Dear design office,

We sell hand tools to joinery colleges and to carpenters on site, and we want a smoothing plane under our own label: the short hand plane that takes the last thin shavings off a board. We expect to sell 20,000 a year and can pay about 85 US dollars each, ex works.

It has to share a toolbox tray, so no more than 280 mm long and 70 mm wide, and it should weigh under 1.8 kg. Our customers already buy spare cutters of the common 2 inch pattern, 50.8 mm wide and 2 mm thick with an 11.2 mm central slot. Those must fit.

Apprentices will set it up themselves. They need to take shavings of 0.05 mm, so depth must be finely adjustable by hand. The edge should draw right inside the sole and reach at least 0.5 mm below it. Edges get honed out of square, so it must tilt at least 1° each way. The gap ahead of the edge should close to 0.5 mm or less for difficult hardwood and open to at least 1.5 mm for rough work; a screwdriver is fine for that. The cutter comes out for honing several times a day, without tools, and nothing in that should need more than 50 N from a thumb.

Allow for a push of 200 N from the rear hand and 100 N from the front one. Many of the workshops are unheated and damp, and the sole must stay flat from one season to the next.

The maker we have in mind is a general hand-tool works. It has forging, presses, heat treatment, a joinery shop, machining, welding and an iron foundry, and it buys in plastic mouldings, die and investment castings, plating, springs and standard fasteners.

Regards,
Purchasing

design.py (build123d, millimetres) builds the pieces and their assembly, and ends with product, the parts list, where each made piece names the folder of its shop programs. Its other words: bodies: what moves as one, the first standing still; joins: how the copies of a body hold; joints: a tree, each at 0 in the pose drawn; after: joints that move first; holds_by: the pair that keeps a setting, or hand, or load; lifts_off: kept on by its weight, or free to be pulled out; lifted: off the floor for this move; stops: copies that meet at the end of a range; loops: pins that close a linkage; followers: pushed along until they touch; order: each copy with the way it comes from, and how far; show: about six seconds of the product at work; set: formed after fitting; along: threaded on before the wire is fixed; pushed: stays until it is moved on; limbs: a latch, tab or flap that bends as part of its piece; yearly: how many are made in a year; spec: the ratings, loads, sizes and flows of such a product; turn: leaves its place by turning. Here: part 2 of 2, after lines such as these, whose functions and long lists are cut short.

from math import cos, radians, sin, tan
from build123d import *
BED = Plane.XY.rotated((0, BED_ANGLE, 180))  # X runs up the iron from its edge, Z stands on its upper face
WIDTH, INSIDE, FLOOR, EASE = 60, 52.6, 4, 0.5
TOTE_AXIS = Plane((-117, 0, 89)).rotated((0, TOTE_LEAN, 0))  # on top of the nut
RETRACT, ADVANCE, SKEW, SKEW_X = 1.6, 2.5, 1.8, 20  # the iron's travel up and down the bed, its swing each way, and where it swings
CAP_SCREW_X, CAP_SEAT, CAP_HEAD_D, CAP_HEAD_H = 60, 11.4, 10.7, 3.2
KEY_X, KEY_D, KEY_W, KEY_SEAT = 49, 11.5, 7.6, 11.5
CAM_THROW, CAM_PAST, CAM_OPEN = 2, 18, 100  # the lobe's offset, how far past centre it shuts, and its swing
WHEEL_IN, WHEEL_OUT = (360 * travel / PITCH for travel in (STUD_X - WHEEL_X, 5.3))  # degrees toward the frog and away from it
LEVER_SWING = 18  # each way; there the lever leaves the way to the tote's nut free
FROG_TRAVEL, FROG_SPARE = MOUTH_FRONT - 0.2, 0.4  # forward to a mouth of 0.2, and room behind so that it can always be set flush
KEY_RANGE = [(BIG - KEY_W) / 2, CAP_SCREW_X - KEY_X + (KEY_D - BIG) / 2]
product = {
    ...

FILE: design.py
    "stops": [{"joint": "mouth", "at": 0, "between": ["Iron-1", "Body-1"]},
              {"joint": "mouth", "at": FROG_TRAVEL, "between": ["Frog-1", "Frog screw-1"]},
              {"joint": "depth", "at": -WHEEL_IN, "between": ["Depth wheel-1", "Frog-1"]},
              {"joint": "cutter.slide", "at": ADVANCE, "between": ["Chipbreaker screw-1", "Frog-1"]},  # through the yoke it also stops the wheel
              {"joint": "cutter.slide", "at": -RETRACT, "between": ["Chipbreaker screw-1", "Frog-1"]},
              {"joint": "lateral", "at": -LEVER_SWING, "between": ["Lateral disc-1", "Frog-1"]},
              {"joint": "lateral", "at": LEVER_SWING, "between": ["Lateral disc-1", "Frog-1"]},
              *[{"joint": "keyhole", "at": end, "between": ["Lever cap-1", "Cap screw-1"]} for end in KEY_RANGE],
              {"joint": "cam", "at": 0, "between": ["Cam lever-1", "leaf"]},
              {"joint": "cam", "at": CAM_OPEN, "between": ["Cam lever-1", "Lever cap-1"]}],

    "order": [  # threaded pieces are screwed in, the rods by their slots and the stud first through the wheel; given as straight moves
        {"put": ["Body-1"]},
        {"put": ["Tote-1", "Knob-1"], "from": (0, 0, 1), "travel": 30},
        {"put": ["Tote rod-1"], "from": TOTE_AXIS.z_dir, "travel": 110},
        {"put": ["Barrel nut-1"], "from": TOTE_AXIS.z_dir, "travel": 30},
        {"put": ["Knob rod-1"], "from": (0, 0, 1), "travel": 70},
        {"put": ["Barrel nut-2"], "from": (0, 0, 1), "travel": 30},
        {"group": "frog", "steps": [
            {"put": ["Frog-1"]},
            {"group": "lever", "steps": [{"put": ["Lateral lever-1"]}, {"put": ["Lateral disc-1"], "from": BED.z_dir, "travel": 10}]},
            {"put": ["@lever"], "from": BED.z_dir, "travel": 20},
            {"put": ["Spring washer-1"], "from": -BED.z_dir, "travel": 20},
            {"put": ["Lever rivet-1"], "from": -BED.z_dir, "travel": 20},
            {"group": "feed", "steps": [{"put": ["Depth wheel-1"]}, {"put": ["Yoke-1"], "from": (0, 0, 1), "travel": 30}]},
            {"put": ["@feed"], "from": -BED.z_dir, "travel": 40},
            {"put": ["Yoke pin-1"], "from": (0, -1, 0), "travel": 40},
            {"put": ["Depth stud-1"], "from": (-1, 0, 0), "travel": 40}]},
        {"put": ["@frog"], "from": (0, 0, 1), "travel": 60},
        {"put": ["Washer-1", "Washer-2"], "from": (0, 0, 1), "travel": 40},
        {"put": ["Frog screw-1", "Frog screw-2"], "from": (0, 0, 1), "travel": 50},
        {"put": ["Cap screw-1"], "from": BED.z_dir, "travel": 30},
        {"group": "cutter", "steps": [{"put": ["Iron-1"]}, {"put": ["Chipbreaker-1"], "from": BED.z_dir, "travel": 10},
                                      {"put": ["Chipbreaker screw-1"], "from": -BED.z_dir, "travel": 10}]},
        {"put": ["@cutter"], "turn": {"at": (0, 0, 0), "axis": (0, 1, 0), "angle": 20}, "from": (0, 0, 1), "travel": 70},
        {"group": "cap", "steps": [{"put": ["Lever cap-1"]}, {"put": ["Cam lever-1"], "from": BED.x_dir, "travel": 20},
                                   {"put": ["Cam pin-1"], "from": (0, -1, 0), "travel": 25}, {"put": ["Cap spring-1"], "from": -BED.z_dir, "travel": 10},
                                   {"put": ["Spring rivet-1"], "from": BED.z_dir, "travel": 15}]},
        {"put": ["@cap"], "path": [BED.x_dir * (CAP_SCREW_X - KEY_X), BED.z_dir * 40]},
    ],
    "spec": {"size": [250, WIDTH, 120], "grams": 1600,
             "work": [{"drive": "depth", "by": "finger", "out": "cutter.slide", "travel": 3.5, "newtons": 300}],
             "loads": [{"on": "Tote-1", "newtons": 200, "way": (1, 0, -0.4), "at": (-165, 0, 60)}, {"on": "Knob-1", "newtons": 100, "way": (0.3, 0, -1)},
                       {"joint": "cam", "newtons": 50}]},
    "show": [{"move": {"depth": 1080}, "seconds": 1.6}, {"move": {"lateral": 15}, "seconds": 0.6}, {"move": {"lateral": -15}, "seconds": 0.8},
             {"move": {"lateral": 0}, "seconds": 0.5}, {"move": {"depth": 0}, "seconds": 1.2}, {"move": {"cam": CAM_OPEN}, "seconds": 0.8}, {"move": {"cam": 0}, "seconds": 0.7}],
}
